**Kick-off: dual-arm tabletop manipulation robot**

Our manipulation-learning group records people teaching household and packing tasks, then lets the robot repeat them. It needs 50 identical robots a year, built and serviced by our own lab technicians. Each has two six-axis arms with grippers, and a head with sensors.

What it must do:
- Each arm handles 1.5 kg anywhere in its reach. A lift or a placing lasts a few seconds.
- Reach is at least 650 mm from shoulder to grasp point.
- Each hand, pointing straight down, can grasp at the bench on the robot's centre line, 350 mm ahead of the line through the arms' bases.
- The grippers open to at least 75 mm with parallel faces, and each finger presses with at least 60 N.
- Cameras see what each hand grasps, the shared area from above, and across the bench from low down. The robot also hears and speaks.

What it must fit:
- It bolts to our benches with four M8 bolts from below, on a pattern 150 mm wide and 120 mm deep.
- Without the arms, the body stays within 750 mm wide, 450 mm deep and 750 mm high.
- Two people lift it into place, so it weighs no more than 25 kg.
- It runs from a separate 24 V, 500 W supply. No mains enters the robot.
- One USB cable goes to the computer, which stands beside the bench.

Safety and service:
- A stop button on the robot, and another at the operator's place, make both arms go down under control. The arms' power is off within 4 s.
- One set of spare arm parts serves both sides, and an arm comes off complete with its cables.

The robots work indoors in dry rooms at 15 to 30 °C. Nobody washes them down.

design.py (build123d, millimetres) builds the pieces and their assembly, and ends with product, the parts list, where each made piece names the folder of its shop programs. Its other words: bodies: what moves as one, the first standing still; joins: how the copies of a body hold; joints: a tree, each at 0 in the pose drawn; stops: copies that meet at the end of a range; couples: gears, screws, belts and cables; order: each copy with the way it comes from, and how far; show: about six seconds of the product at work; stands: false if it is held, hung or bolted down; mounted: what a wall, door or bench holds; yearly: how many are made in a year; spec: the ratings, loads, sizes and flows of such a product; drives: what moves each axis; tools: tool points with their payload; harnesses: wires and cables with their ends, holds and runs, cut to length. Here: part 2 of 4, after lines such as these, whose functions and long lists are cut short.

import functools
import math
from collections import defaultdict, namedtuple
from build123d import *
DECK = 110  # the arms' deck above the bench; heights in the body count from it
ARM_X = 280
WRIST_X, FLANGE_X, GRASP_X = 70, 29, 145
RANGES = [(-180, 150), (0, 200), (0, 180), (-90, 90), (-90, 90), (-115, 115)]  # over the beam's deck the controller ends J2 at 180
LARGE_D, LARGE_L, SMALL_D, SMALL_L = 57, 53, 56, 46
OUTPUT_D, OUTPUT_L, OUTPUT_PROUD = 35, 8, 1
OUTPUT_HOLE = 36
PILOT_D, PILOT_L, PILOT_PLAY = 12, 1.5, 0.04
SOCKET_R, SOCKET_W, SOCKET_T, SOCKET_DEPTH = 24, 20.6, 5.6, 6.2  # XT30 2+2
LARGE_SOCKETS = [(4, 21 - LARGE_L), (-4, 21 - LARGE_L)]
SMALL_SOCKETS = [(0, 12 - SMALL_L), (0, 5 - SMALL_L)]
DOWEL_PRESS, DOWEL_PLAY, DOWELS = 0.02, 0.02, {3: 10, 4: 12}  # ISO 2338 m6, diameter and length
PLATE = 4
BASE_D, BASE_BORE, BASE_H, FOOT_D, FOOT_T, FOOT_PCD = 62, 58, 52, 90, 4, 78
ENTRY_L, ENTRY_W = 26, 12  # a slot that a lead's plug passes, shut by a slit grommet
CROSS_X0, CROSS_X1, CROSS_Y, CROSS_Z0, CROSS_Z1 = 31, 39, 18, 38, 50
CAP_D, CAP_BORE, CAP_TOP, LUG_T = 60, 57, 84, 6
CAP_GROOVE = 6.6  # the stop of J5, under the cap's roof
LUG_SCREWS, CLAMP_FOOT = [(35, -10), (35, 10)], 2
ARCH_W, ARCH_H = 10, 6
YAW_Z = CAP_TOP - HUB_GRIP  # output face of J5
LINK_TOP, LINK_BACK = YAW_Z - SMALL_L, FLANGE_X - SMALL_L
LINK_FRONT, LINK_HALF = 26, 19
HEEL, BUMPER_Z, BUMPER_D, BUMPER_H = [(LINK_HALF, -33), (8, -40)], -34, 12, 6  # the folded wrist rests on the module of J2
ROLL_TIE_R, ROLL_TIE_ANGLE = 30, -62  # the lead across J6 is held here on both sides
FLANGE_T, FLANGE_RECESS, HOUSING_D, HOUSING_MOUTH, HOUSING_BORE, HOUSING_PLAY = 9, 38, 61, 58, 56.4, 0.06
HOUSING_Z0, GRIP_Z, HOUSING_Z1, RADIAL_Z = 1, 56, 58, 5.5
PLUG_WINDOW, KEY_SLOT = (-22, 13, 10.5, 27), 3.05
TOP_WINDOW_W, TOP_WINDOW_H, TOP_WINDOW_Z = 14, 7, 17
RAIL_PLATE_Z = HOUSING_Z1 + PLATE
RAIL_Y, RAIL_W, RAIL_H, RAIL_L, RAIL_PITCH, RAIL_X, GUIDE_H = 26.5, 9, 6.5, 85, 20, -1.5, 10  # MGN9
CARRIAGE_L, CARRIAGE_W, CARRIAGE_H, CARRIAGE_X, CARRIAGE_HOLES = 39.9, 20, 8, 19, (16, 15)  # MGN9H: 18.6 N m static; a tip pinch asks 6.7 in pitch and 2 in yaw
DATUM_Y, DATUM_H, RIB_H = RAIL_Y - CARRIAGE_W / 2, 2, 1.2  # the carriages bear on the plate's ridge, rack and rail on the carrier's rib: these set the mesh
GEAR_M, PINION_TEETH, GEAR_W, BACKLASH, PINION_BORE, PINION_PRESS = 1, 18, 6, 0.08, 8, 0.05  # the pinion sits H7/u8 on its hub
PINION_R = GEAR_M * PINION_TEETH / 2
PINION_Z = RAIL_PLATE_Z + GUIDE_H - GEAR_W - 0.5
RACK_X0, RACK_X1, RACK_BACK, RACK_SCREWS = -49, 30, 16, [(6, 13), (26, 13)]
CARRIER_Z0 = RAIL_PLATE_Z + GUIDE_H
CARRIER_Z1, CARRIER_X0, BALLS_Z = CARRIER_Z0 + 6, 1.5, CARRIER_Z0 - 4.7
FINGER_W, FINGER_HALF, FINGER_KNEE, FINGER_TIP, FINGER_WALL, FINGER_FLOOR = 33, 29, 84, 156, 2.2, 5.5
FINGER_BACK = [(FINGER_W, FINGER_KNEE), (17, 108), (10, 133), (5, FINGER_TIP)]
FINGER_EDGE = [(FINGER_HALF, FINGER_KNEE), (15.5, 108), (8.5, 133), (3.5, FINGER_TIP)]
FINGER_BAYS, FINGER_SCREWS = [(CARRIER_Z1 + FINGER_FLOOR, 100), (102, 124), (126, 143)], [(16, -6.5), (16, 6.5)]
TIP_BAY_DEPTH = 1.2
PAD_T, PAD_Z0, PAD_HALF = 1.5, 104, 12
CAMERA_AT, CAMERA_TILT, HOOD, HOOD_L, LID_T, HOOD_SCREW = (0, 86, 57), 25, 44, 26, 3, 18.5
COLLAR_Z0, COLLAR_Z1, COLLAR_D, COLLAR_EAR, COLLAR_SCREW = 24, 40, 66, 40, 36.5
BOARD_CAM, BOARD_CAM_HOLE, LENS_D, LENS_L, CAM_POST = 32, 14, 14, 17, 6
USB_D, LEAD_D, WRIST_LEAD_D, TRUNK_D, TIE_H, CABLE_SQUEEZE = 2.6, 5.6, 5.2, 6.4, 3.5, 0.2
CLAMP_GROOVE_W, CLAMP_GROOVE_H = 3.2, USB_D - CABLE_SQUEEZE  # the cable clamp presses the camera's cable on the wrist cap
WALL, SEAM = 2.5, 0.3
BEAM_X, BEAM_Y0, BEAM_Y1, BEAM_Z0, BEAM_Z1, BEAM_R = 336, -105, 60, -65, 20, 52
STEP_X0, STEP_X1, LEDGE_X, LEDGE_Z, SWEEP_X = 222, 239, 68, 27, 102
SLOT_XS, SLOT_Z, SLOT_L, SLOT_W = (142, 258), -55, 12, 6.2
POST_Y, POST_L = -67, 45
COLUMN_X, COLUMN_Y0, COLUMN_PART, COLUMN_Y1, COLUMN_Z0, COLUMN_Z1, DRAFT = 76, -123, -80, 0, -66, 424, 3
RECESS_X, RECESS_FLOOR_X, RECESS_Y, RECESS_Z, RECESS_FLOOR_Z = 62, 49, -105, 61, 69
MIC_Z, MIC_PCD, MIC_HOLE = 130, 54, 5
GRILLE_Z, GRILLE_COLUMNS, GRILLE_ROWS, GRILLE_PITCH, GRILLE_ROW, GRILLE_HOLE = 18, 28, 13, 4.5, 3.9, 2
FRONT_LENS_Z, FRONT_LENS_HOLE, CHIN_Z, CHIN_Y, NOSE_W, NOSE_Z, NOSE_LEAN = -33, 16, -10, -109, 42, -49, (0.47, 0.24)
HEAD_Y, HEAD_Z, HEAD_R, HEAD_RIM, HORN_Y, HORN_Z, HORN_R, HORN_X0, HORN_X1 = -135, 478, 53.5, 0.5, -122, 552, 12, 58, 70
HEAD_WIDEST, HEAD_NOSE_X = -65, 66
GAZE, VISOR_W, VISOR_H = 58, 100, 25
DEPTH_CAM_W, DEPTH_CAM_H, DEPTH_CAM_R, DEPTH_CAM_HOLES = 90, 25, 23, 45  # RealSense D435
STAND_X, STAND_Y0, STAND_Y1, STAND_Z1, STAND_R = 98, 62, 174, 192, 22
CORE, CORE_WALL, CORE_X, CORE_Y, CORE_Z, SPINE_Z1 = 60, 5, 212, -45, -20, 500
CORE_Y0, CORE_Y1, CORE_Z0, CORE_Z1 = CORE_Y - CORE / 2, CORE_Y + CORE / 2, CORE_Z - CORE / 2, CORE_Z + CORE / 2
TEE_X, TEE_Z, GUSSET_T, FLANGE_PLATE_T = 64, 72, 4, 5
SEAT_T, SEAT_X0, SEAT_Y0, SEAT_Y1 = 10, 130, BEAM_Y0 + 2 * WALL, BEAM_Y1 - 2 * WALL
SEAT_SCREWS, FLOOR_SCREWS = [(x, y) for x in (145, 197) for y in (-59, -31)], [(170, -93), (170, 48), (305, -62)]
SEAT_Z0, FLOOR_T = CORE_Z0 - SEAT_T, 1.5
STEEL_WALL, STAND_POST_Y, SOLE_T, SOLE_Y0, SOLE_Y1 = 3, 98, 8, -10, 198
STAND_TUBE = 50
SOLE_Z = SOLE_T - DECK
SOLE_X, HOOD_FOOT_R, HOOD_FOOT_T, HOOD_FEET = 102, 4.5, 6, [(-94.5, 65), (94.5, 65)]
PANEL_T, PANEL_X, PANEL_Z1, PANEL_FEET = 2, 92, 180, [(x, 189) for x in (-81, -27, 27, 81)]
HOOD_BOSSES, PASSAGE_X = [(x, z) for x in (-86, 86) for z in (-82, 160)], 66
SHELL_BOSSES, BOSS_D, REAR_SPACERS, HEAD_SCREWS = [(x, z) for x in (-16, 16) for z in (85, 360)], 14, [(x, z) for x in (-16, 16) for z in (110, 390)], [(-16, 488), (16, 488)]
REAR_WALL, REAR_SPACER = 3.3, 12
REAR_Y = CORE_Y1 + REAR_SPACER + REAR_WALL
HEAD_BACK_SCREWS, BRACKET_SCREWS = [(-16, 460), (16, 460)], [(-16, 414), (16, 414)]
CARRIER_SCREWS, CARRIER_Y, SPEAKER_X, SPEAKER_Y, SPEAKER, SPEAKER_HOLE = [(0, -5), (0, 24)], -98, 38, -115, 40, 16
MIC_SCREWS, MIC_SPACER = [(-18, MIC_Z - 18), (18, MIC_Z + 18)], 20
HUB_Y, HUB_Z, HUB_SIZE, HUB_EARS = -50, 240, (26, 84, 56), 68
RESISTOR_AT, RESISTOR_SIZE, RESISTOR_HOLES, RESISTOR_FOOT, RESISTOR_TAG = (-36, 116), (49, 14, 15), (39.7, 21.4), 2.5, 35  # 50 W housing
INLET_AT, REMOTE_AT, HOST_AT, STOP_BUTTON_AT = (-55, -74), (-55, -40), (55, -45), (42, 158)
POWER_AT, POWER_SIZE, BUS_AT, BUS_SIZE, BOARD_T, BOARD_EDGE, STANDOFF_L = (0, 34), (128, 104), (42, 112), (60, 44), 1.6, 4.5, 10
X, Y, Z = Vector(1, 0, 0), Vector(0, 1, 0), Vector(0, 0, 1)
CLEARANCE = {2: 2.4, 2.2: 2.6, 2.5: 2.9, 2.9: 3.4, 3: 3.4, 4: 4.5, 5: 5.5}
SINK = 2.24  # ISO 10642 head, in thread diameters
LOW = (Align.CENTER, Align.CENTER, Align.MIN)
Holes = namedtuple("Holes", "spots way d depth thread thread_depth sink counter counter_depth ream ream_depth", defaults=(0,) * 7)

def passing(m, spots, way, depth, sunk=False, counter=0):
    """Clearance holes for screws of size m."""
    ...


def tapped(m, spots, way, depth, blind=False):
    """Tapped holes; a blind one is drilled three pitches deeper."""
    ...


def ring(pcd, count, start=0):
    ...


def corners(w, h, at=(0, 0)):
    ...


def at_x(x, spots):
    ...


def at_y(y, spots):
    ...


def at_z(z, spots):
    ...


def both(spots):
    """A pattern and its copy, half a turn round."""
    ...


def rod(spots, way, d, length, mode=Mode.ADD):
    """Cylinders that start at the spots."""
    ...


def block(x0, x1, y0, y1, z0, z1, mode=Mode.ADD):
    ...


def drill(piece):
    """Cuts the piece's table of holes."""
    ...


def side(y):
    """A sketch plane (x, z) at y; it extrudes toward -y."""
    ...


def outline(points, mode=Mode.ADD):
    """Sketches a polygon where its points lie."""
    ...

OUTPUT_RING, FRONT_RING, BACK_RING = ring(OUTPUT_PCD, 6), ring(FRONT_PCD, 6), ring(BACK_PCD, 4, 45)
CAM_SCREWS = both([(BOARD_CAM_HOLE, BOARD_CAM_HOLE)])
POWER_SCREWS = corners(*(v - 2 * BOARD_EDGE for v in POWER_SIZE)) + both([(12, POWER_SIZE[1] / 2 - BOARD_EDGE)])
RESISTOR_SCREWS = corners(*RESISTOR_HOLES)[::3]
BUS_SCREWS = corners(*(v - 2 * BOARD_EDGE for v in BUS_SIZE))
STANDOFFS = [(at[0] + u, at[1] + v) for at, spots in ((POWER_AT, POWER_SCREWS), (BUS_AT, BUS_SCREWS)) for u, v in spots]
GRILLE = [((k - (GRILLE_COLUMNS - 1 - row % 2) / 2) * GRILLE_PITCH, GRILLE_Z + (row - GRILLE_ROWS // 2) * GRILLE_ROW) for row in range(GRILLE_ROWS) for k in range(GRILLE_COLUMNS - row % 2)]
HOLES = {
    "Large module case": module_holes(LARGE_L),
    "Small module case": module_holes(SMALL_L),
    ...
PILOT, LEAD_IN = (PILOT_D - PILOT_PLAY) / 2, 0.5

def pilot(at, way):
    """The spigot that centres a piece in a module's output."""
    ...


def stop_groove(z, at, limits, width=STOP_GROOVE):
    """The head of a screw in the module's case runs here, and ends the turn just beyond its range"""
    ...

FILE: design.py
def make_wrist_cap():
    with BuildPart() as cap:
        with BuildSketch(Plane.XY.offset(CROSS_Z1)) as lug:
            Circle(CAP_D / 2)
            outline([(CROSS_X0 - WRIST_X, -CROSS_Y), (0, -CROSS_Y), (0, CROSS_Y), (CROSS_X0 - WRIST_X, CROSS_Y)])
            fillet(lug.vertices().group_by(Axis.X)[1], 7)
            fillet(lug.vertices().group_by(Axis.X)[0], 2)
        extrude(amount=LUG_T)
        rod([(0, 0, CROSS_Z1)], Z, CAP_D, CAP_TOP - CROSS_Z1)
        rod([(0, 0, CROSS_Z1)], Z, CAP_BORE, YAW_Z - CROSS_Z1, Mode.SUBTRACT)
        pilot((0, 0, YAW_Z), -Z)
        stop_groove(YAW_Z, 0, [-limit for limit in reversed(RANGES[4])], CAP_GROOVE)  # here the screw turns and the groove stands still
        drill("Wrist cap")
    return cap.part


def make_cable_clamp():
    x, y = OUTPUT_RING[2]
    with BuildPart() as clamp:
        with BuildSketch(Plane((x, 0, CAP_TOP))):
            SlotCenterToCenter(2 * y + 3, 8, rotation=90)
        extrude(amount=CLAMP_FOOT)
        for width, height, mode in ((ARCH_W, ARCH_H, Mode.ADD), (CLAMP_GROOVE_W, CLAMP_GROOVE_H, Mode.SUBTRACT)):
            block(x - 4, x + 4, -width / 2, width / 2, CAP_TOP, CAP_TOP + height, mode)
        drill("Cable clamp")
    return clamp.part


def make_wrist_link():
    back = LINK_BACK - PLATE
    with BuildPart() as link:
        with BuildSketch(Plane.XY.offset(LINK_TOP)) as top:
            half = [(LINK_FRONT, SMALL_D / 2), (-12, SMALL_D / 2), (back, LINK_HALF)]
            outline(half + [(x, -y) for x, y in half[::-1]])
            fillet(top.vertices().group_by(Axis.X)[-1], 6)
        extrude(amount=-PLATE)
        with BuildSketch(Plane.YZ.offset(back)) as web:
            half = [(LINK_HALF, LINK_TOP), *HEEL]
            outline(half + [(-y, z) for y, z in half[::-1]])
            fillet([v for v in web.vertices() if v.Y < 0], 5)
        extrude(amount=PLATE)
        rod([(0, 0, LINK_TOP)], -Z, 22, PLATE, Mode.SUBTRACT)
        rod([(back, 0, 0)], X, 22, PLATE, Mode.SUBTRACT)
        drill("Wrist link")
    return link.part


# ================================================================ gripper
FLANGE_R = (HOUSING_MOUTH - HOUSING_PLAY) / 2
PILOT_PROFILE = [(0, -PILOT_L), (PILOT - 0.3, -PILOT_L), (PILOT, 0.3 - PILOT_L), (PILOT, 0)]
FLANGE_PROFILE = [*PILOT_PROFILE, (FLANGE_R, 0), (FLANGE_R, FLANGE_T - 0.3), (FLANGE_R - 0.3, FLANGE_T), (FLANGE_RECESS / 2, FLANGE_T), (FLANGE_RECESS / 2, 3), (0, 3)]
HOUSING_PROFILE = [(OUTPUT_HOLE / 2, HOUSING_Z1), (HOUSING_D / 2 - 0.5, HOUSING_Z1), (HOUSING_D / 2, HOUSING_Z1 - 0.5), (HOUSING_D / 2, HOUSING_Z0), (HOUSING_MOUTH / 2 + 0.5, HOUSING_Z0),
                   (HOUSING_MOUTH / 2, HOUSING_Z0 + 0.5), (HOUSING_MOUTH / 2, FLANGE_T), (HOUSING_BORE / 2, FLANGE_T),  # this shoulder seats on the flange
                   (HOUSING_BORE / 2, GRIP_Z - OUTPUT_PROUD), (OUTPUT_HOLE / 2, GRIP_Z - OUTPUT_PROUD)]
PINION_SEAT = (PINION_BORE + PINION_PRESS) / 2
PINION_HUB_PROFILE = [*((r, z + GRIP_Z) for r, z in PILOT_PROFILE), (OUTPUT_D / 2, GRIP_Z), (OUTPUT_D / 2, GRIP_Z + 3), (6, GRIP_Z + 3), (6, PINION_Z), (PINION_SEAT, PINION_Z),
                      (PINION_SEAT, PINION_Z + GEAR_W - 0.8), (PINION_SEAT - 0.3, PINION_Z + GEAR_W), (0, PINION_Z + GEAR_W)]


def make_tool_flange():
    with BuildPart() as flange:
        with BuildSketch(Plane.XZ):
            outline(FLANGE_PROFILE)
        revolve()
        stop_groove(0, 0, RANGES[5])
        drill("Tool flange")
    return flange.part


def make_gripper_housing():
    with BuildPart() as housing:
        with BuildSketch(Plane.XZ):
            outline(HOUSING_PROFILE)
        revolve()
        y0, y1, z0, z1 = PLUG_WINDOW
        with BuildSketch(Plane.YZ):
            with Locations(((y0 + y1) / 2, (z0 + z1) / 2)):
                RectangleRounded(y1 - y0, z1 - z0, 3.5)
        extrude(amount=HOUSING_D, mode=Mode.SUBTRACT)
        with BuildSketch(Plane.XZ):
            with Locations((0, TOP_WINDOW_Z)):
                RectangleRounded(TOP_WINDOW_W, TOP_WINDOW_H, 1.6)
            SlotCenterToCenter(2 * RADIAL_Z + 1, KEY_SLOT, rotation=90)  # takes the flange's dowel, so that the gripper fits one way only
        extrude(amount=-HOUSING_D, mode=Mode.SUBTRACT)
        drill("Gripper housing")
    return housing.part


def make_rail_plate():
    with BuildPart() as plate:
        with BuildSketch(Plane.XY.offset(HOUSING_Z1)) as plan:
            Circle(HOUSING_D / 2)
            reach, edge = CARRIAGE_X + CARRIAGE_HOLES[0] / 2 + 6, CARRIAGE_W / 2 + 2
            for s in (-1, 1):
                outline([(s * x, s * y) for x, y in ((0, 0), (HOUSING_D / 2, 0), (reach, DATUM_Y), (reach, RAIL_Y + edge), (0, RAIL_Y + edge))])
            fillet([v for v in plan.vertices() if abs(abs(v.X) - reach) < 0.01], 3.5)
            with Locations(*both([(0, RAIL_Y)])):
                Circle(edge)
            fillet([v for v in plan.vertices() if abs(math.hypot(v.X, v.Y) - HOUSING_D / 2) < 0.01 and abs(v.Y) > RAIL_Y], 3.5)
            Circle(OUTPUT_HOLE / 2, mode=Mode.SUBTRACT)
        extrude(amount=PLATE + DATUM_H)
        for s in (-1, 1):
            block(-HOUSING_D, HOUSING_D, s * DATUM_Y, s * HOUSING_D, RAIL_PLATE_Z, RAIL_PLATE_Z + DATUM_H, Mode.SUBTRACT)
        drill("Rail plate")
    return plate.part


def make_pinion_hub():
    with BuildPart() as hub:
        with BuildSketch(Plane.XZ):
            outline(PINION_HUB_PROFILE)
        revolve()
        drill("Pinion hub")
    return hub.part


PRESSURE = math.radians(20)


def make_pinion():
    base, root, tip = PINION_R * math.cos(PRESSURE), PINION_R - 1.25 * GEAR_M, PINION_R + GEAR_M
    involute = lambda r: math.tan(math.acos(base / r)) - math.acos(base / r)
    half = lambda r: (math.pi * GEAR_M / 2 - BACKLASH) / (2 * PINION_R) + involute(PINION_R) - involute(max(r, base))
    point = lambda r, s: (r * math.cos(half(r)), s * r * math.sin(half(r)))
    radii = [base + (tip - base) * (k / 4) ** 2 for k in range(5)]
    with BuildSketch() as tooth:
        with BuildLine():
            Spline(*(point(r, -1) for r in radii))
            ThreePointArc(point(tip, -1), (tip, 0), point(tip, 1))
            Spline(*(point(r, 1) for r in radii[::-1]))
            Polyline(point(base, 1), point(root - 1, 1), point(root - 1, -1), point(base, -1))
        make_face()
    with BuildPart() as pinion:
        with BuildSketch():
            Circle(root)
            with PolarLocations(0, PINION_TEETH):
                add(tooth.sketch)
            Circle(PINION_BORE / 2, mode=Mode.SUBTRACT)  # H7
        extrude(amount=GEAR_W, dir=Z)
    return pinion.part


def make_rack():
    pitch, slope = math.pi * GEAR_M, math.tan(PRESSURE)
    half = pitch / 4 + BACKLASH / 2
    gap = [(s * (half - slope * h), PINION_R + h) for s, h in ((1, -GEAR_M), (1, 1.25 * GEAR_M), (-1, 1.25 * GEAR_M), (-1, -GEAR_M))]
    with BuildPart() as rack:
        with BuildSketch(Plane.XY.offset(CARRIER_Z0)):
            outline([(RACK_X0, PINION_R - GEAR_M), (RACK_X1, PINION_R - GEAR_M), (RACK_X1, RACK_BACK), (RACK_X0, RACK_BACK)])
            with Locations(*((k * pitch, 0) for k in range(math.floor(RACK_X0 / pitch), math.ceil(RACK_X1 / pitch) + 1))):
                outline(gap, Mode.SUBTRACT)
        extrude(amount=-GEAR_W)
        drill("Rack")
    return rack.part


def make_finger_carrier():
    with BuildPart() as carrier:
        block(CARRIER_X0, FINGER_W, -FINGER_HALF, RAIL_Y + RAIL_W / 2, CARRIER_Z0 - RIB_H, CARRIER_Z1)
        fillet(carrier.edges().filter_by(Axis.Z), 2)
        for y0, y1 in ((-FINGER_HALF, RACK_BACK), (RAIL_Y - RAIL_W / 2, RAIL_Y + RAIL_W / 2)):  # seats of rack and rail, with the rib between them
            block(0, FINGER_W, y0, y1, CARRIER_Z0 - RIB_H, CARRIER_Z0, Mode.SUBTRACT)
        block(0, FINGER_W, -FINGER_HALF, PINION_R + 1.25, CARRIER_Z0, CARRIER_Z0 + 1, Mode.SUBTRACT)  # clears the pinion and the other finger's rail
        drill("Finger carrier")
    return carrier.part


def finger_plan(inset):
    """The finger seen from its back, as a sketch across x."""
    edge = [(y - inset, z) for y, z in FINGER_EDGE]
    with BuildSketch(Plane.YZ) as plan:
        with BuildLine():
            for s in (-1, 1):
                Spline(*((s * y, z) for y, z in edge))
            y0, y1 = edge[0][0], edge[-1][0]
            Polyline((-y0, FINGER_KNEE), (-y0, CARRIER_Z1), (y0, CARRIER_Z1), (y0, FINGER_KNEE))
            Line((-y1, FINGER_TIP), (y1, FINGER_TIP))
        make_face()
    return plan.sketch


def make_finger():
    face = [(PAD_T, FINGER_TIP), (PAD_T, PAD_Z0 - 2), (6, CARRIER_Z1)]
    with BuildPart() as bays:
        with BuildSketch(Plane.XZ):
            outline([*((x + FINGER_WALL, z) for x, z in face), (2 * FINGER_W, CARRIER_Z1), (2 * FINGER_W, FINGER_TIP)])
        extrude(amount=FINGER_HALF, both=True)
        extrude(finger_plan(FINGER_WALL), 2 * FINGER_W, dir=X, mode=Mode.INTERSECT)
        block(0, 2 * FINGER_W, -1, 1, CARRIER_Z1, FINGER_TIP, Mode.SUBTRACT)  # middle rib
        ends = [CARRIER_Z1, *(z for bay in FINGER_BAYS for z in bay), FINGER_TIP]
        for z0, z1 in zip(ends[::2], ends[1::2]):  # floor, cross ribs and tip
            block(0, 2 * FINGER_W, -FINGER_HALF, FINGER_HALF, z0, z1, Mode.SUBTRACT)
        with BuildSketch(Plane.XZ):  # the last bay is shallow, which leaves the tip solid
            with BuildLine():
                floor = Spline(*((x - TIP_BAY_DEPTH, z) for x, z in FINGER_BACK))
                Polyline(floor @ 1, (0, FINGER_TIP), (0, FINGER_KNEE), floor @ 0)
            make_face()
            Rectangle(4 * FINGER_W, 2 * FINGER_BAYS[-1][0] - 1, mode=Mode.SUBTRACT)
        extrude(amount=FINGER_HALF, both=True, mode=Mode.SUBTRACT)
    with BuildPart() as finger:
        with BuildSketch(Plane.XZ):
            with BuildLine():
                Spline(*FINGER_BACK)
                Polyline(FINGER_BACK[-1], *face, (FINGER_W, CARRIER_Z1), FINGER_BACK[0])
            make_face()
        extrude(amount=FINGER_HALF + 1, both=True)
        extrude(finger_plan(0), 2 * FINGER_W, dir=X, mode=Mode.INTERSECT)
        add(bays.part, mode=Mode.SUBTRACT)
        with BuildSketch(Plane.XY.offset(FINGER_BAYS[0][1])):  # the screws and their key pass the lower rib
            with Locations(*((x + 5, y) for x, y in FINGER_SCREWS)):
                SlotCenterToCenter(10, 6.5)
        extrude(amount=FINGER_BAYS[1][0] - FINGER_BAYS[0][1], mode=Mode.SUBTRACT)
        drill("Finger")
    return finger.part


def make_finger_pad():
    tip = FINGER_EDGE[-1][0] - 0.5
    with BuildPart() as pad:
        with BuildSketch(Plane.YZ) as plan:
            outline([(-PAD_HALF, PAD_Z0), (PAD_HALF, PAD_Z0), (tip, FINGER_TIP), (-tip, FINGER_TIP)])
            fillet(plan.vertices(), 1)
        extrude(amount=PAD_T)
    return pad.part


CAMERA = Pos(CAMERA_AT) * Rot(CAMERA_TILT, 0, 0)  # the back of the wrist camera's lid; it looks along z
COLLAR_MID, COLLAR_GAP, COLLAR_LUG = (COLLAR_Z0 + COLLAR_Z1) / 2, 0.75, 5
COLLAR_SCREWS = [(-COLLAR_SCREW, COLLAR_MID), (COLLAR_SCREW, COLLAR_MID)]
HOOD_SCREWS = corners(2 * HOOD_SCREW, 2 * HOOD_SCREW)
NECK_X0, NECK_X1, NECK_Y, NECK_TIE = 8, 12, 56, 34
CLAW_Z, CLAW_W, CLAW_WALL = GRIP_Z + SMALL_SOCKETS[1][1], 6, 2.5


def collar(s, lug):
    """Half of the clamp ring round the gripper's housing."""
    with BuildSketch(Plane.XY.offset(COLLAR_Z0)) as half:
        Circle(COLLAR_D / 2)
        RectangleRounded(2 * COLLAR_EAR, 2 * lug, 1)
        Circle(HOUSING_D / 2, mode=Mode.SUBTRACT)
        with Locations((0, s * (COLLAR_GAP - COLLAR_EAR))):
            Rectangle(3 * COLLAR_EAR, 2 * COLLAR_EAR, mode=Mode.SUBTRACT)
    extrude(half.sketch, COLLAR_Z1 - COLLAR_Z0)


def make_camera_mount():
    with BuildPart() as lid:
        with BuildSketch():
            RectangleRounded(HOOD, HOOD, 3)
        extrude(amount=LID_T)
        rod(at_z(LID_T, CAM_SCREWS), Z, 5, CAM_POST)
        rod(at_z(LID_T, CAM_SCREWS), Z, 1.7, CAM_POST, Mode.SUBTRACT)
        rod(at_z(0, HOOD_SCREWS), Z, CLEARANCE[2.2], LID_T, Mode.SUBTRACT)
    on_lid = [tuple((CAMERA * Pos(0, y, z)).position)[1:] for y, z in ((-HOOD / 2, LID_T - 0.5), (10 - HOOD / 2, LID_T - 0.5), (10 - HOOD / 2, 0))]
    with BuildPart() as mount:
        collar(1, COLLAR_LUG)
        with BuildSketch(Plane.YZ.offset(NECK_X0), Plane.YZ.offset(-NECK_X1)):
            outline([(HOUSING_D / 2, COLLAR_Z0), (HOUSING_D / 2, COLLAR_Z1), *on_lid, (NECK_Y - 5, COLLAR_Z0)])
        extrude(amount=NECK_X1 - NECK_X0)
        block(-NECK_X0, NECK_X0, NECK_Y - 2, NECK_Y, NECK_TIE - 4, NECK_TIE + 4)  # bridge with two slots for a cable tie
        for s in (-1, 1):
            block(s * 2, s * 4.5, NECK_Y - 2, NECK_Y, NECK_TIE - 2, NECK_TIE + 2, Mode.SUBTRACT)
        add(lid.part.moved(CAMERA))
        rod(at_y(0, COLLAR_SCREWS), Y, CLEARANCE[2.9], COLLAR_LUG, Mode.SUBTRACT)
    return mount.part


def make_camera_strap():
    with BuildPart() as strap:
        collar(-1, 2 * COLLAR_LUG - 1)
        with BuildSketch(Plane.XZ.rotated((0, 0, ROLL_TIE_ANGLE))):  # this claw presses the lead onto the housing
            grip = WRIST_LEAD_D - CABLE_SQUEEZE
            r0, r1, z0 = HOUSING_D / 2 + 0.3, HOUSING_D / 2 + grip + CLAW_WALL, CLAW_Z - WRIST_LEAD_D / 2 - CLAW_WALL
            outline([(r0, z0), (r1, z0), (r1, COLLAR_Z0), (r0, COLLAR_Z1)])
            with Locations((HOUSING_D / 2, CLAW_Z)):
                SlotOverall(2 * grip, WRIST_LEAD_D, mode=Mode.SUBTRACT)
        extrude(amount=CLAW_W / 2, both=True)
        rod(at_y(0, COLLAR_SCREWS), -Y, 2.3, 2 * COLLAR_LUG, Mode.SUBTRACT)
    return strap.part


def make_camera_hood():
    with BuildPart() as hood:
        with BuildSketch(Plane.XY.offset(LID_T)):
            RectangleRounded(HOOD, HOOD, 3)
        extrude(amount=HOOD_L - LID_T)
        chamfer(hood.edges().group_by(Axis.Z)[-1], 1)
        with BuildSketch(Plane.XY.offset(LID_T)):
            Rectangle(HOOD - 4, HOOD - 4)
            with Locations(*corners(HOOD - 4, HOOD - 4)):
                RectangleRounded(7.6, 7.6, 2.3, mode=Mode.SUBTRACT)
        extrude(amount=HOOD_L - LID_T - 2, mode=Mode.SUBTRACT)
        rod([(0, 0, LID_T)], Z, LENS_D + 1, HOOD_L, Mode.SUBTRACT)
        rod(at_z(LID_T, HOOD_SCREWS), Z, 1.7, 8, Mode.SUBTRACT)
        block(-4, 4, -HOOD / 2, 0, LID_T, LID_T + CAM_POST + 1, Mode.SUBTRACT)  # the cable leaves here
    return hood.part


# ================================================================ frame
def square_tube(plane, size, wall, length):
    with BuildSketch(plane) as section:
        RectangleRounded(size, size, wall + 1)
        RectangleRounded(size - 2 * wall, size - 2 * wall, 1, mode=Mode.SUBTRACT)
    extrude(section.sketch, length)


def make_beam_core():
    with BuildPart() as core:
        square_tube(Plane((-CORE_X, CORE_Y, CORE_Z), Y, X), CORE, CORE_WALL, 2 * CORE_X)
        drill("Beam core")
    return core.part


def make_spine():
    with BuildPart() as spine:
        square_tube(Plane((0, CORE_Y, CORE_Z1)), CORE, CORE_WALL, SPINE_Z1 - CORE_Z1)
        drill("Spine")
    return spine.part


def tee(y, thickness, name):
    half = [(TEE_X, CORE_Z0), (TEE_X, CORE_Z1), (CORE / 2, CORE_Z1), (CORE / 2, TEE_Z)]
    with BuildPart() as plate:
        with BuildSketch(side(y)) as plan:
            outline(half + [(-x, z) for x, z in half[::-1]])
            fillet(plan.vertices(), 4)
        extrude(amount=thickness)
        drill(name)
    return plate.part


def make_gusset():
    return tee(CORE_Y0, GUSSET_T, "Gusset")


def make_stand_flange():
    return tee(CORE_Y1 + FLANGE_PLATE_T, FLANGE_PLATE_T, "Stand flange")


MITRE = Plane((0, STAND_POST_Y, CORE_Z), X, Z - Y)


def make_stand_post():
    with BuildPart() as post:
        square_tube(Plane((0, STAND_POST_Y, SOLE_Z)), STAND_TUBE, STEEL_WALL, CORE_Z + STAND_TUBE - SOLE_Z)
        split(bisect_by=MITRE, keep=Keep.BOTTOM)
    return post.part


def make_stand_arm():
    with BuildPart() as arm:
        square_tube(Plane((0, CORE_Y1 + FLANGE_PLATE_T, CORE_Z), X, Y), STAND_TUBE, STEEL_WALL, STAND_POST_Y + STAND_TUBE)
        split(bisect_by=MITRE, keep=Keep.TOP)
        drill("Stand arm")
    return arm.part


def make_stand_sole():
    with BuildPart() as sole:
        block(-SOLE_X, SOLE_X, SOLE_Y0, SOLE_Y1, -DECK, SOLE_Z)
        fillet(sole.edges().filter_by(Axis.Z), 5)
        rod([(0, STAND_POST_Y, -DECK)], Z, 12, SOLE_T, Mode.SUBTRACT)  # vents the welded post
        drill("Stand sole")
    return sole.part


SEAT_WINDOWS = [(150, 246, -86, -68), (140, 226, -20, 40), (210, 250, -60, -44)]


def arm_seat(s, name):
    with BuildPart() as seat:
        block(s * SEAT_X0, s * (BEAM_X - 2 * WALL), SEAT_Y0, SEAT_Y1, SEAT_Z0, CORE_Z0)
        ends = seat.edges().filter_by(Axis.Z).sort_by(Axis.X)[::s]
        fillet(ends[2:], BEAM_R - 2 * WALL)
        with BuildSketch(Plane.XY.offset(SEAT_Z0)):
            for x0, x1, y0, y1 in SEAT_WINDOWS:
                with Locations((s * (x0 + x1) / 2, (y0 + y1) / 2)):
                    RectangleRounded(x1 - x0, y1 - y0, 7)
        extrude(amount=SEAT_T, mode=Mode.SUBTRACT)
        rod([(s * ARM_X, 0, -BASE_H)], Z, FOOT_D, SEAT_T, Mode.SUBTRACT)  # pilot for the arm's foot
        rod([(s * ARM_X, 0, SEAT_Z0)], Z, BASE_D, SEAT_T, Mode.SUBTRACT)
        drill(name)
    return seat.part


def make_right_arm_seat():
    return arm_seat(-1, "Right arm seat")


def make_left_arm_seat():
    return arm_seat(1, "Left arm seat")


def bent(points, thickness, half):
    """Sheet across x whose middle follows the points (y, z), bent at an inner radius of one thickness."""
    ways = [(Vector(b) - Vector(a)).normalized() for a, b in zip(points, points[1:])]
    normals = [Vector(-w.Y, w.X) for w in ways]
    shifts = [(a + b) / (1 + a.dot(b)) * thickness / 2 for a, b in zip([normals[0], *normals], [*normals, normals[-1]])]
    faces = {s: [Vector(p) + shift * s for p, shift in zip(points, shifts)] for s in (1, -1)}
    with BuildSketch(Plane.YZ) as section:
        outline([(p.X, p.Y) for p in faces[1] + faces[-1][::-1]])
        for k in range(1, len(points) - 1):
            for s in (1, -1):
                inner = ways[k - 1].cross(ways[k]).Z * s > 0
                fillet(section.vertices().sort_by_distance(faces[s][k])[0], thickness * (1 if inner else 2))
    extrude(section.sketch, half, both=True)


FLOOR_FOLD = [(SEAT_Y1 - 10, SEAT_Z0 - FLOOR_T / 2), (STAND_Y0 - 1.25, SEAT_Z0 - FLOOR_T / 2), (STAND_Y0 - 1.25, SOLE_Z + 1)]
FLOOR_HOLES = [(s * x, y) for s in (-1, 1) for x, y in FLOOR_SCREWS]


def make_beam_floor():
    """Its apron shuts the front of the stand's hood below the beam."""
    with BuildPart() as floor:
        block(2 * WALL - BEAM_X, BEAM_X - 2 * WALL, SEAT_Y0, SEAT_Y1, SEAT_Z0 - FLOOR_T, SEAT_Z0)
        fillet(floor.edges().filter_by(Axis.Z), BEAM_R - 2 * WALL)
        block(-COLUMN_X - 1, COLUMN_X + 1, SEAT_Y0, COLUMN_PART + 1, SEAT_Z0 - FLOOR_T, SEAT_Z0, Mode.SUBTRACT)
        bent(FLOOR_FOLD, FLOOR_T, LEDGE_X - 1)
        rod(at_z(SEAT_Z0, FLOOR_HOLES), -Z, CLEARANCE[3], FLOOR_T, Mode.SUBTRACT)
    return floor.part


# ================================================================ beam covers
@functools.cache
def beam_body(wall):
    """The left half of the beam's skin, less a wall; the room is open below and toward the column."""
    x0, z0 = LEDGE_X - wall, BEAM_Z0 - wall
    with BuildPart() as beam:
        block(x0 - 20, BEAM_X - wall, BEAM_Y0 + wall, BEAM_Y1 - wall, z0, LEDGE_Z + 10)
        fillet(beam.edges().filter_by(Axis.Z).group_by(Axis.X)[-1], BEAM_R - wall)
        with BuildSketch(Plane.XZ) as front:
            deck = [(STEP_X1 - wall / 2, -wall), (STEP_X0 - wall / 2, BEAM_Z1 - wall), (SWEEP_X - 8, BEAM_Z1 - wall), (COLUMN_X, LEDGE_Z - wall)]
            outline([(x0, z0), (BEAM_X + 5, z0), (BEAM_X + 5, -wall), *deck, (x0, LEDGE_Z - wall)])
            for corner, r in zip(deck, (5 + wall, 7 - wall, 40 + wall, 7 - wall)):
                fillet(front.vertices().sort_by_distance((*corner, 0))[0], r)
        extrude(amount=200, both=True, mode=Mode.INTERSECT)
        if not wall:
            walls = [f for f in beam.faces() if abs(f.normal_at().Z) < 1e-6 and f.center().X > x0 + 1]
            fillet([e for f in walls for e in f.edges() if e.bounding_box().min.Z > z0 + 1], 3)
    return beam.part


@functools.cache
def beam_cover(s):
    """The left front (s = -1) or rear (1) cover; the two meet on the arms' axes."""
    y = BEAM_Y0 if s < 0 else BEAM_Y1
    slots = [(x, SLOT_Z) for x in SLOT_XS]
    skin, room = beam_body(0), beam_body(WALL)
    with BuildPart() as cover:
        add(skin)
        add(room, mode=Mode.SUBTRACT)
        with BuildSketch(Plane.XY.offset(BEAM_Z0)):  # the seam runs along the deck's rear edge, then forward and out through the arm's axis
            gap, far = s * SEAM / 2, BEAM_X + 1
            outline([(0, BEAM_Y1 - 4 + gap), (SEAM_X + gap, BEAM_Y1 - 4 + gap), (SEAM_X + gap, gap), (far, gap), (far, far), (0, far)])
        extrude(amount=100, mode=Mode.SUBTRACT if s < 0 else Mode.INTERSECT)
        rod([(ARM_X, 0, 0)], -Z, BASE_D + 1, WALL, Mode.SUBTRACT)
        for start, grow, depth, mode in ((1, 5, 2 * WALL - 1, Mode.ADD), (0, 0, 3, Mode.SUBTRACT), (0, CLEARANCE[3] - SLOT_W, 2 * WALL, Mode.SUBTRACT)):
            with BuildSketch(side(y - s * start)):  # pad, recess and slot for each screw
                with Locations(*slots):
                    SlotOverall(SLOT_L + grow, SLOT_W + grow)
            extrude(amount=s * depth, mode=mode)
        if s < 0:
            block(0, COLUMN_X + SEAM, y, COLUMN_PART + SEAM, BEAM_Z0, LEDGE_Z + 1, Mode.SUBTRACT)
            rod([(ARM_X, POST_Y, CORE_Z0 + POST_L)], Z, 11, -CORE_Z0 - POST_L - 1)
            with Locations((ARM_X, POST_Y, 0)):
                CounterSinkHole(CLEARANCE[3] / 2, SINK * 3 / 2, 6, 90)
        else:
            with BuildSketch(side(y)):
                with Locations((GLAND_X, GLAND_Z)):
                    SlotOverall(ENTRY_L, ENTRY_W, rotation=90)
            extrude(amount=WALL, mode=Mode.SUBTRACT)
            u, v, w = RELIEF_AT
            block(u - 5, u + 2.5, v - 3, y - 1, w + TRUNK_D / 2, w + TRUNK_D / 2 + 5)  # the arm's cables are tied to this bar
            block(u - 5, u + 2.5, v - 3, v - 1.5, w + TRUNK_D / 2, w + TRUNK_D / 2 + 7)
    return cover.part


SEAM_X = STEP_X1 + 6
GLAND_X, GLAND_Z = 240, -24  # the arm's cables leave the beam here
RELIEF_AT = (230, 30, -26)


def mirrored(part):
    with BuildPart() as other:
        add(part)
        mirror(about=Plane.YZ, mode=Mode.REPLACE)
    return other.part


def make_left_front_cover():
    return beam_cover(-1)


def make_left_rear_cover():
    return beam_cover(1)


def make_right_front_cover():
    return mirrored(beam_cover(-1))


def make_right_rear_cover():
    return mirrored(beam_cover(1))


MIDDLE_SCREWS = [(-12, 46), (12, 46)]

HOLES["Stand arm"] = {"cover": tapped(3, at_z(CORE_Z + STAND_TUBE / 2, MIDDLE_SCREWS), -Z, STEEL_WALL)}


def make_middle_cover():
    seat = CORE_Z + STAND_TUBE / 2
    with BuildPart() as cover:
        block(SEAM - LEDGE_X, LEDGE_X - SEAM, COLUMN_Y1 - 3, BEAM_Y1, LEDGE_Z - WALL, LEDGE_Z)
        rod(at_z(seat, MIDDLE_SCREWS), Z, 12, LEDGE_Z - seat)
        with Locations(*at_z(LEDGE_Z, MIDDLE_SCREWS)):
            CounterBoreHole(CLEARANCE[3] / 2, 3.75, LEDGE_Z - seat - 3)
    return cover.part


# ================================================================ column
SLOPE = math.tan(math.radians(DRAFT))


@functools.cache
def column_front_body(wall, past=0):
    """The front skin less a wall. With past it runs on beyond the trimmed edges, as the forming tool does."""
    y0, y1, top = COLUMN_Y0 + wall, COLUMN_PART + past, COLUMN_Z1 - SEAM + past
    with BuildPart() as front:
        for y in (y1, y0):
            inset = wall + SLOPE * (COLUMN_PART - y)
            with BuildSketch(side(y)):
                outline([(inset - COLUMN_X, COLUMN_Z0 + inset), (COLUMN_X - inset, COLUMN_Z0 + inset), (COLUMN_X - inset, top), (inset - COLUMN_X, top)])
        loft(ruled=True)
        fillet([e for e in front.edges() if e.center().Z < 0 and abs(e.tangent_at(0.5).Y) > 0.9], 20 - wall)
        with BuildSketch(Plane.YZ):  # the chin curves back
            with BuildLine():
                end = (CHIN_Y + wall * 1.15, COLUMN_Z0 - 4)
                TangentArc((y0, CHIN_Z), end, tangent=(0, -1))
                Polyline(end, (y0 - 5, end[1]), (y0 - 5, CHIN_Z), (y0, CHIN_Z))
            make_face()
        extrude(amount=COLUMN_X + 5, both=True, mode=Mode.SUBTRACT)
        fillet([e for e in front.edges() if e.bounding_box().max.Y < CHIN_Y + 5 and e.center().Z < top - 1 and abs(e.center().Z - CHIN_Z) > 0.1], 7 - wall)
        with BuildPart(mode=Mode.PRIVATE) as nose:  # upright boss round the lens
            for y in (y0, CHIN_Y + 5):
                with BuildSketch(side(y)):
                    x, z = (lean * (y - COLUMN_Y0) - wall * math.hypot(1, lean) for lean in NOSE_LEAN)
                    x, z = NOSE_W / 2 + x, NOSE_Z - z
                    outline([(-x, z), (x, z), (x, CHIN_Z), (-x, CHIN_Z)])
            loft(ruled=True)
            fillet([e for e in nose.edges() if e.center().Z < CHIN_Z - 1 and e.center().Y < CHIN_Y], 4.5 - wall)
        add(nose.part)
        with BuildPart(mode=Mode.PRIVATE) as recess:
            lean = (RECESS_X - RECESS_FLOOR_X) / (RECESS_Y - COLUMN_Y0), (RECESS_FLOOR_Z - RECESS_Z) / (RECESS_Y - COLUMN_Y0)
            for y in (RECESS_Y + wall, COLUMN_Y0 - 5):
                with BuildSketch(side(y)):
                    x = RECESS_FLOOR_X + lean[0] * (RECESS_Y - y) + wall * math.hypot(1, lean[0])
                    z = RECESS_FLOOR_Z - lean[1] * (RECESS_Y - y) - wall * math.hypot(1, lean[1])
                    outline([(-x, z), (x, z), (x, top + 5), (-x, top + 5)])
            loft(ruled=True)
            fillet([e for e in recess.edges() if e.center().Z < top and e.center().Y > COLUMN_Y0], 6 + wall)
        add(recess.part, mode=Mode.SUBTRACT)
        fillet([e for e in front.edges() if abs(e.center().Y - y0) < 0.01 and abs(e.center().X) < RECESS_X + 2.5 and RECESS_Z - 5 < e.center().Z < top - 1], 4 - wall)
    return front.part


def make_column_front():
    skin, room = column_front_body(0), column_front_body(WALL, 1)
    with BuildPart() as shell:
        add(skin)
        add(room, mode=Mode.SUBTRACT)
        rod(at_y(COLUMN_Y0 - 1, GRILLE), Y, GRILLE_HOLE, WALL + 2, Mode.SUBTRACT)
        drill("Column front")
    return shell.part


HOLES["Column front"] = {"microphone": Holes(at_y(RECESS_Y, [(x, MIC_Z + z) for x, z in ring(MIC_PCD, 4)]), Y, MIC_HOLE, WALL + 1), "lens": Holes([Vector(0, COLUMN_Y0, FRONT_LENS_Z)], Y, FRONT_LENS_HOLE, WALL + 1)}


def column_rear_body(wall, past=0):
    y0, y1 = COLUMN_PART + SEAM - past, REAR_Y - wall
    half = [(COLUMN_X - wall - SLOPE * (y - COLUMN_PART), y) for y in (y0, y1)]
    with BuildPart() as rear:
        with BuildSketch(Plane.XY.offset(LEDGE_Z + SEAM - past)) as section:
            outline(half + [(-x, y) for x, y in half[::-1]])
            fillet(section.vertices().group_by(Axis.Y)[-1], 10 - wall)
        extrude(amount=COLUMN_Z1 - LEDGE_Z - 2 * SEAM + 2 * past)
    return rear.part


HOLES["Column rear"] = {"screws": passing(3, at_y(REAR_Y, REAR_SPACERS), -Y, REAR_WALL)}


def make_column_rear():
    skin, room = column_rear_body(0), column_rear_body(REAR_WALL, 1)
    with BuildPart() as shell:
        add(skin)
        add(room, mode=Mode.SUBTRACT)
        drill("Column rear")
    return shell.part


BOSS_L, INSERT_L = CORE_Y0 - RECESS_Y - WALL, 8


def make_shell_boss():
    """Bonded behind the recess; z = 0 bears on the spine."""
    with BuildPart() as boss:
        Cylinder(BOSS_D / 2, BOSS_L, align=LOW)
        Cylinder(2.5, 12, align=LOW, mode=Mode.SUBTRACT)
    return boss.part


# ================================================================ head
HEAD_SLANT = 7  # the crown falls toward the back
GAZE_AT = Pos(0, HEAD_Y, HEAD_Z) * Rot(90 + GAZE, 0, 0)  # z is the depth camera's line of sight


def head_side(r, horn, wall):
    """The head seen from the side: a barrel of radius r, a crown that falls to the back, and the horn if asked."""
    polar = lambda a, r=r: (HEAD_Y + r * math.cos(math.radians(a)), HEAD_Z + r * math.sin(math.radians(a)))
    crown, back = polar(90 - HEAD_SLANT), COLUMN_Y1 - wall
    on_crown = lambda y: (y, crown[1] - (y - crown[0]) * math.tan(math.radians(HEAD_SLANT)))
    reach, bearing = math.hypot(HORN_Y - HEAD_Y, HORN_Z + 2 - HEAD_Z), math.degrees(math.atan2(HORN_Z + 2 - HEAD_Z, HORN_Y - HEAD_Y))
    top = [polar(bearing + math.degrees(math.acos(r / reach))), (HORN_Y, HORN_Z + 2), on_crown(COLUMN_PART - 6)] if horn else [crown]
    with BuildSketch(Plane.YZ) as plan:
        with BuildLine():
            ThreePointArc(top[0], polar(180), polar(270))
            Polyline(*top, on_crown(back), (back, HEAD_Z - r), polar(270))
        make_face()
        for corner, radius in [(on_crown(back), 22 - wall), *zip(top[1:], (HORN_R, 12))]:
            fillet(plan.vertices().sort_by_distance((*corner, 0))[0], radius)
    return plan.sketch


def head_plan(inset):
    """The head seen from above: its cheeks curve in toward the front."""
    front = HEAD_Y - HEAD_R - 2
    with BuildSketch() as plan:
        with BuildLine():
            cheeks = [ThreePointArc(*((s * (x - inset), y) for x, y in ((HEAD_NOSE_X, front), (COLUMN_X, HEAD_WIDEST), (HEAD_NOSE_X, 2 * HEAD_WIDEST - front)))) for s in (-1, 1)]
            for at in (0, 1):
                Line(cheeks[0] @ at, cheeks[1] @ at)
        make_face()
    return plan.sketch


def head_body(r, horn, wall, inset, blend):
    with BuildPart() as body:
        extrude(head_side(r, horn, wall), COLUMN_X + 1, both=True)
        extrude(head_plan(inset), HORN_Z + 5, dir=Z, mode=Mode.INTERSECT)
        fillet([e for e in body.edges() if abs(e.center().X) > HORN_X0], blend)
    return body.part


@functools.cache
def head_shell():
    skin, room, cheeks = head_body(HEAD_R + HEAD_RIM, True, 0, 0, 10), head_body(HEAD_R - WALL, False, WALL, WALL + 1, 9), head_plan(0.5)
    with BuildPart() as head:
        add(skin)
        with BuildSketch(Plane.XY.offset(COLUMN_Z1)):  # the neck carries the column's section on
            with Locations((0, (COLUMN_Y0 + COLUMN_Y1) / 2)):
                RectangleRounded(2 * COLUMN_X - 1, COLUMN_Y1 - COLUMN_Y0 - 1, 9.5)
            add(cheeks, mode=Mode.INTERSECT)
        extrude(amount=14)
        with BuildSketch(Plane.XZ):  # the horns lean in
            for s in (-1, 1):
                with BuildLine():
                    start, end = (s * (COLUMN_X + 0.5), HEAD_Z), (s * (HORN_X1 - 2), HORN_Z + 3)
                    TangentArc(start, end, tangent=(0, 1))
                    Polyline(end, (s * (COLUMN_X + 5), end[1]), (s * (COLUMN_X + 5), HEAD_Z), start)
                make_face()
        extrude(amount=200, both=True, mode=Mode.SUBTRACT)
        across = Plane(Pos(0, HEAD_Y, HEAD_Z) * Rot(90 - HEAD_SLANT, 0, 0))
        with BuildSketch(across, mode=Mode.PRIVATE) as saddle:  # the hollow between the horns
            outline([(5 - HORN_X0, HEAD_R), (HORN_X0 - 5, HEAD_R), (HORN_X0 + 6, HEAD_R + 30), (-HORN_X0 - 6, HEAD_R + 30)])
            fillet(saddle.vertices().group_by(Axis.Y)[0], 14)
        extrude(saddle.sketch, 200, dir=-across.z_dir, mode=Mode.SUBTRACT)
        revolve(saddle.sketch.faces(), Axis(across.origin, X), 180, mode=Mode.SUBTRACT)
        add(room, mode=Mode.SUBTRACT)
        block(8 - COLUMN_X, COLUMN_X - 8, RECESS_Y + WALL, COLUMN_Y1 - 6, COLUMN_Z1 - 1, COLUMN_Z1 + 14, Mode.SUBTRACT)
        with BuildSketch(Plane(GAZE_AT)):
            SlotOverall(VISOR_W, VISOR_H)
        extrude(amount=2 * HEAD_R, mode=Mode.SUBTRACT)
    return head.part


def make_head_front():
    shell = head_shell()
    with BuildPart() as front:
        add(shell)
        block(-COLUMN_X - 1, COLUMN_X + 1, COLUMN_PART, COLUMN_Y1 + 1, COLUMN_Z1 - 1, HORN_Z, Mode.SUBTRACT)
        block(-26, 26, COLUMN_PART - 6, COLUMN_PART - 2, HEAD_SCREWS[0][1] - 7, HEAD_Z + HEAD_R - 7.5)  # rib that hangs from the crown
        rod(at_y(CORE_Y0, HEAD_SCREWS), -Y, 12, 14)
        rod(at_y(CORE_Y0, HEAD_SCREWS), -Y, 5, 12, Mode.SUBTRACT)
    return front.part


def make_head_rear():
    shell = head_shell()
    with BuildPart() as rear:
        add(shell)
        block(-COLUMN_X - 1, COLUMN_X + 1, COLUMN_PART + SEAM, COLUMN_Y1 + 1, COLUMN_Z1 - 1, HORN_Z, Mode.INTERSECT)
        rod(at_y(CORE_Y1, HEAD_BACK_SCREWS), Y, 13, COLUMN_Y1 - CORE_Y1 - 1)
        rod(at_y(CORE_Y1, HEAD_BACK_SCREWS), Y, CLEARANCE[4], 5, Mode.SUBTRACT)
        rod(at_y(CORE_Y1 + 5, HEAD_BACK_SCREWS), Y, 8, COLUMN_Y1 - CORE_Y1, Mode.SUBTRACT)
    return rear.part


DEPTH_CAMERA = GAZE_AT * Pos(0, 0, DEPTH_CAM_R)
BRACKET_HALF, BRACKET_TIP = 30, 10
_knee, _tip = (tuple((DEPTH_CAMERA * Pos(0, v, -PANEL_T / 2)).position)[1:] for v in (-32, BRACKET_TIP))
BRACKET_FOLD = [(CORE_Y0 - PANEL_T / 2, BRACKET_SCREWS[0][1] - 10), (CORE_Y0 - PANEL_T / 2, _knee[1]), _knee, _tip]


def make_camera_bracket():
    with BuildPart() as bracket:
        bent(BRACKET_FOLD, PANEL_T, BRACKET_HALF)
        rod(at_y(CORE_Y0, BRACKET_SCREWS), -Y, CLEARANCE[4], PANEL_T, Mode.SUBTRACT)
        with Locations(*(DEPTH_CAMERA * Pos(spot) for spot in HOLES["Depth camera"]["back"].spots)):
            Hole(CLEARANCE[3] / 2, PANEL_T + 1)
    return bracket.part


# ================================================================ stand covers and carriers
def make_stand_hood():
    inset = STAND_R / 2 - HOOD_FOOT_R
    with BuildPart() as hood:
        with BuildSketch(Plane.XY.offset(SOLE_Z)):  # a foot at each front corner: screwed to the sole, hood and rear panel make one box
            with Locations(*((x - math.copysign(inset, x), y + inset) for x, y in HOOD_FEET)):
                RectangleRounded(STAND_R, STAND_R, HOOD_FOOT_R)
        extrude(amount=HOOD_FOOT_T)
        for wall, mode in ((0, Mode.ADD), (WALL, Mode.SUBTRACT)):
            with BuildPart(mode=mode) as body:
                block(wall - STAND_X, STAND_X - wall, STAND_Y0 + wall, STAND_Y1 - wall, SOLE_Z, STAND_Z1 - wall)
                fillet([e for e in body.edges() if e.center().Z > SOLE_Z and e.center().Y < STAND_Y1 - 5], STAND_R - wall)
        block(12 - PANEL_X, PANEL_X - 12, STAND_Y1 - WALL, STAND_Y1, SOLE_Z, PANEL_Z1 - 3, Mode.SUBTRACT)  # shut by the rear panel
        block(-PASSAGE_X, PASSAGE_X, STAND_Y0, STAND_Y0 + WALL, SOLE_Z, LEDGE_Z - WALL, Mode.SUBTRACT)  # way into the beam
        for x, z in HOOD_BOSSES:
            block(math.copysign(abs(x) - 5, x), math.copysign(STAND_X - 1, x), STAND_Y1 - 9, STAND_Y1, z - 5, z + 5)
        rod(at_y(STAND_Y1, HOOD_BOSSES), -Y, 4, 7, Mode.SUBTRACT)
        drill("Stand hood")
    return hood.part


PANEL_FOLD = [(STAND_Y1 + PANEL_T / 2, PANEL_Z1), (STAND_Y1 + PANEL_T / 2, SOLE_Z + PANEL_T / 2), (SOLE_Y1 - 1, SOLE_Z + PANEL_T / 2)]
UNIT_HOLE, REMOTE_HOLE, STANDOFF_D = 22.3, 16.2, 4.2  # 22 mm panel units; M12 socket with an M16 thread
VENTS = [(x + 8 * k, z) for k in range(-4, 5) for x, z in ((10, -79), (RESISTOR_AT[0], 158))]
HOLES["Rear panel"] = {"standoffs": Holes(at_y(STAND_Y1, STANDOFFS), Y, STANDOFF_D, PANEL_T)}


def make_rear_panel():
    with BuildPart() as panel:
        bent(PANEL_FOLD, PANEL_T, PANEL_X)
        rod(at_z(SOLE_Z, PANEL_FEET), Z, CLEARANCE[4], PANEL_T, Mode.SUBTRACT)
        with BuildSketch(side(STAND_Y1)):
            for spots, d in ((HOOD_BOSSES + corners(*RESISTOR_HOLES, RESISTOR_AT)[::3], CLEARANCE[3]), ([INLET_AT, HOST_AT, STOP_BUTTON_AT], UNIT_HOLE), ([REMOTE_AT], REMOTE_HOLE)):
                with Locations(*spots):
                    Circle(d / 2)
            with Locations(*VENTS):
                SlotOverall(20, 3, rotation=90)
        extrude(amount=-PANEL_T, mode=Mode.SUBTRACT)
        drill("Rear panel")
    return panel.part


SPEAKER_SCREWS = both([(SPEAKER_HOLE, SPEAKER_HOLE)])


def make_front_carrier():
    """Carries the speakers and the front camera behind the column's shell."""
    seat = CORE_Y0 - GUSSET_T
    speakers = [(s * SPEAKER_X + u, GRILLE_Z + v) for s in (-1, 1) for u, v in SPEAKER_SCREWS]
    camera = [(u, FRONT_LENS_Z + v) for u, v in CAM_SCREWS]
    with BuildPart() as carrier:
        with BuildSketch(side(CARRIER_Y)) as plan:
            half = [(20, FRONT_LENS_Z - 18), (20, GRILLE_Z - 22), (SPEAKER_X + 22, GRILLE_Z - 22), (SPEAKER_X + 22, GRILLE_Z + 22)]
            outline(half + [(-x, z) for x, z in half[::-1]])
            fillet(plan.vertices(), 4)
            with Locations((-SPEAKER_X, GRILLE_Z), (SPEAKER_X, GRILLE_Z)):
                Circle(16, mode=Mode.SUBTRACT)
        extrude(amount=-3)
        rod(at_y(CARRIER_Y, CARRIER_SCREWS), Y, 13, seat - CARRIER_Y)
        rod(at_y(CARRIER_Y, CARRIER_SCREWS), Y, 8, seat - CARRIER_Y - 3, Mode.SUBTRACT)
        rod(at_y(seat, CARRIER_SCREWS), -Y, CLEARANCE[4], 3, Mode.SUBTRACT)
        for spots, d, length, core in ((speakers, 7, CARRIER_Y - SPEAKER_Y, 2.3), (camera, 5, CAM_POST, 1.7)):
            rod(at_y(CARRIER_Y, spots), -Y, d, length)
            rod(at_y(CARRIER_Y + 3, spots), -Y, core, length + 3, Mode.SUBTRACT)
    return carrier.part


def bare_board(size, screws):
    with BuildPart() as board:
        with BuildSketch():
            Rectangle(*size)
            with Locations(*screws):
                Circle(1.6, mode=Mode.SUBTRACT)
        extrude(amount=BOARD_T)
    return board.part


def make_power_board():
    return bare_board(POWER_SIZE, POWER_SCREWS)


def make_bus_board():
    return bare_board(BUS_SIZE, BUS_SCREWS)


# ================================================================ bought parts of the body
def make_depth_camera():
    with BuildPart() as camera:
        with BuildSketch():
            RectangleRounded(DEPTH_CAM_W, DEPTH_CAM_H, 9)
        extrude(amount=DEPTH_CAM_H)
        rod(at_z(DEPTH_CAM_H, [(x, 0) for x in (-32, -17, 12, 32)]), -Z, 9, 0.5, Mode.SUBTRACT)
        drill("Depth camera")
    return camera.part


def make_speaker():
    """The back of its rim at z = 0."""
    with BuildPart() as speaker:
        with BuildSketch():
            RectangleRounded(SPEAKER, SPEAKER, 4)
            with Locations(*SPEAKER_SCREWS):
                Circle(1.6, mode=Mode.SUBTRACT)
        extrude(amount=2)
        with BuildSketch(Plane.XZ):
            outline([(0, 0), (17, 0), (10, -7), (10, -15), (0, -15)])
        revolve()
        rod([(0, 0, 2)], -Z, 34, 1, Mode.SUBTRACT)
    return speaker.part


def make_microphone_array():
    with BuildPart() as array:
        Cylinder(35, BOARD_T, align=LOW)
        rod(at_z(BOARD_T, ring(MIC_PCD, 4)), Z, 8, 5.2)  # microphones in their boots
        block(-16, 16, -27, -21, -6, 0)  # speaker sockets
        block(22, 28, -4, 4, -5, 0)  # USB socket
        rod(at_z(0, [(x, z - MIC_Z) for x, z in MIC_SCREWS]), Z, 3.2, BOARD_T, Mode.SUBTRACT)
    return array.part


def make_usb_hub():
    """Its base at x = 0; two ports above; five, the host's and the supply below."""
    deep, wide, high = HUB_SIZE
    with BuildPart() as hub:
        block(0, deep, -wide / 2, wide / 2, -high / 2, high / 2)
        block(0, 2, -12, 12, -HUB_EARS / 2 - 5, HUB_EARS / 2 + 5)
        rod(at_x(0, both([(0, HUB_EARS / 2)])), X, CLEARANCE[3], 2, Mode.SUBTRACT)
    return hub.part


def make_brake_resistor():
    with BuildPart() as resistor:
        Box(*RESISTOR_SIZE, align=LOW)
        chamfer(resistor.edges().filter_by(Axis.X).group_by(Axis.Z)[-1], 2)
        with Locations(*RESISTOR_SCREWS):
            Box(9, 8, RESISTOR_FOOT, align=LOW)
        rod([(-RESISTOR_TAG, 0, RESISTOR_SIZE[2] / 2)], X, 2.5, 2 * RESISTOR_TAG)
        rod(at_z(0, RESISTOR_SCREWS), Z, 3.2, RESISTOR_FOOT, Mode.SUBTRACT)
    return resistor.part


def panel_socket(d, barrel, length):
    """Panel units stand on the panel's inner face, z inward."""
    with BuildPart() as socket:
        with BuildSketch(Plane.XZ):
            flange, mouth = -PANEL_T - 3, -PANEL_T - 12
            outline([(0, length), (d / 2, length), (d / 2, -PANEL_T), (d / 2 + 3, -PANEL_T), (d / 2 + 3, flange), (barrel / 2 + 1.5, flange), (barrel / 2 + 1.5, mouth), (barrel / 2, mouth), (barrel / 2, flange), (0, flange)])
        revolve()
    return socket.part


def make_power_inlet():
    return panel_socket(22, 18, 16)


def make_remote_socket():
    return panel_socket(16, 12, 10)


def make_host_socket():
    with BuildPart() as socket:
        rod([(0, 0, -PANEL_T)], Z, 22, 26)
        rod([(0, 0, -PANEL_T)], -Z, 28, 3)
        block(-4.2, 4.2, -5.5, 5.5, -PANEL_T - 3, 6, Mode.SUBTRACT)
    return socket.part


def make_stop_button():
    with BuildPart() as button:
        with BuildSketch(Plane.XZ):
            outline([(0, 28), (10, 28), (10, 12), (11, 12), (11, -PANEL_T), (14.5, -PANEL_T), (14.5, -9), (9, -9), (9, -15), (19, -15), (19, -21), (14, -26), (0, -27)])
        revolve()
    return button.part


def make_nut(m, across, height):
    with BuildPart() as nut:
        with BuildSketch():
            RegularPolygon(across / 2, 6, major_radius=False)
            Circle(m / 2, mode=Mode.SUBTRACT)
        extrude(amount=height)
    return nut.part


def make_spacer(length):
    """Hexagon spacer M3, its stud below z = 0."""
    with BuildPart() as spacer:
        with BuildSketch():
            RegularPolygon(2.75, 6, major_radius=False)
        extrude(amount=length)
        rod([(0, 0, 0)], -Z, 3, 6)
        rod([(0, 0, length)], -Z, 3, 7, Mode.SUBTRACT)
    return spacer.part


def make_insert(m, length):
    with BuildPart() as insert:
        rod([(0, 0, 0)], -Z, m + 1, length)
        rod([(0, 0, 0)], -Z, m, length, Mode.SUBTRACT)
    return insert.part


# ================================================================ where each copy goes, in the order of assembly
PLACES, BODIES, JOINS, JOINTS, DRIVES, COUPLES, STOPS, TOOLS = defaultdict(list), defaultdict(list, frame=[]), [], [], [], [], [], []
BENCHES, ARMS, TIES, PLUGS, LOADS = [[]], {}, {}, {}, []
PAYLOAD, GRIP_FORCE = 1.5, 75  # kg; N a finger
GRIP_TORQUE = 2 * GRIP_FORCE * PINION_R  # N mm
BODY = Pos(0, 0, DECK)


def aim(origin, z, x=None):
    return Location(Plane(origin=origin, x_dir=x, z_dir=z))


def spot(frame, *point):
    return [round(v, 4) for v in (frame * Pos(*point)).position]


def heading(frame, way):
    return [round(v, 6) for v in ((frame * Pos(Vector(way).normalized())).position - frame.position)]


def copies(piece, body, *places):
    names = [f"{piece}-{len(PLACES[piece]) + k + 1}" for k in range(len(places))]
    PLACES[piece] += places
    BODIES[body] += names
    return names


def frame_of(copy):
    piece, number = copy.rsplit("-", 1)
    return PLACES[piece][int(number) - 1]


def step(names, frame=None, way=None, travel=40):
    """A step of the order: the copies come from that way, or along a list of moves."""
    if isinstance(way, list):
        BENCHES[-1].append({"put": names, "path": [[round(v * move.length, 4) for v in heading(frame, move)] for move in way]})
    else:
        BENCHES[-1].append({"put": names, **({"from": heading(frame, way), "travel": travel} if way else {})})
    return names[0]


def put(piece, body, frame, way=None, travel=40):
    return step(copies(piece, body, frame), frame, way, travel)


def screw(size, body, frame, holes, clear=2):
    """Screws of a size such as "Cap M3x10" into a set of clearance holes."""
    kind, thread = size.split()
    seats = [frame * aim(at + holes.way * holes.counter_depth, -holes.way) for at in holes.spots]
    return step(copies(f"{kind} screw {thread}", body, *seats), frame, -holes.way, float(thread.split("x")[1]) + holes.counter_depth + clear)


def dowels(host, body, frame, holes, depth=None):
    """Dowels, pressed into reamed holes of the host."""
    d = round(holes.ream)
    names = copies(f"Dowel {d}x{DOWELS[d]}", body, *(frame * aim(at + holes.way * (depth or holes.ream_depth), -holes.way) for at in holes.spots))
    step(names, frame, -holes.way, DOWELS[d])
    JOINS.extend([name, host, "press"] for name in names)


def stick(name, host, frame, at, normal, along, body="frame", way=Z):
    TIES[name] = put("Tie mount", body, frame * aim(at, normal, along), way, 5)
    JOINS.append([TIES[name], host, "glue"])  # its own adhesive pad


def seats(spots, way):
    return Holes(spots, way, 0, 0)


def aside():
    """What follows is built on a bench of its own."""
    BENCHES.append([])


def bring(name, frame, way, travel=60):
    steps = BENCHES.pop()
    BENCHES[-1].append({"group": name, "steps": steps})
    step(["@" + name], frame, way, travel)


def module(size, case_body, case_at, output_body, output_at, way=-Z):
    pair = copies(f"{size} module case", case_body, case_at) + copies(f"{size} module output", output_body, output_at)
    step(pair, case_at, way, 65)
    return pair


def plug_in(pair, socket, kind, body, *path):
    """A lead's plug, pushed onto the split pins of a module's socket; its path is given in the plug's frame."""
    case = pair[0]
    at = frame_of(case) * (Pos(SOCKET_R, *LARGE_SOCKETS[socket]) * Rot(-90, 0, 0) if case.startswith("Large") else Pos(SOCKET_R, *SMALL_SOCKETS[socket]))
    PLUGS[case, socket] = put(f"{kind} plug", body, at, list(path) or [X * 42])
    JOINS.append([PLUGS[case, socket], case, "press"])  # held by its sprung contacts, and pulled by hand
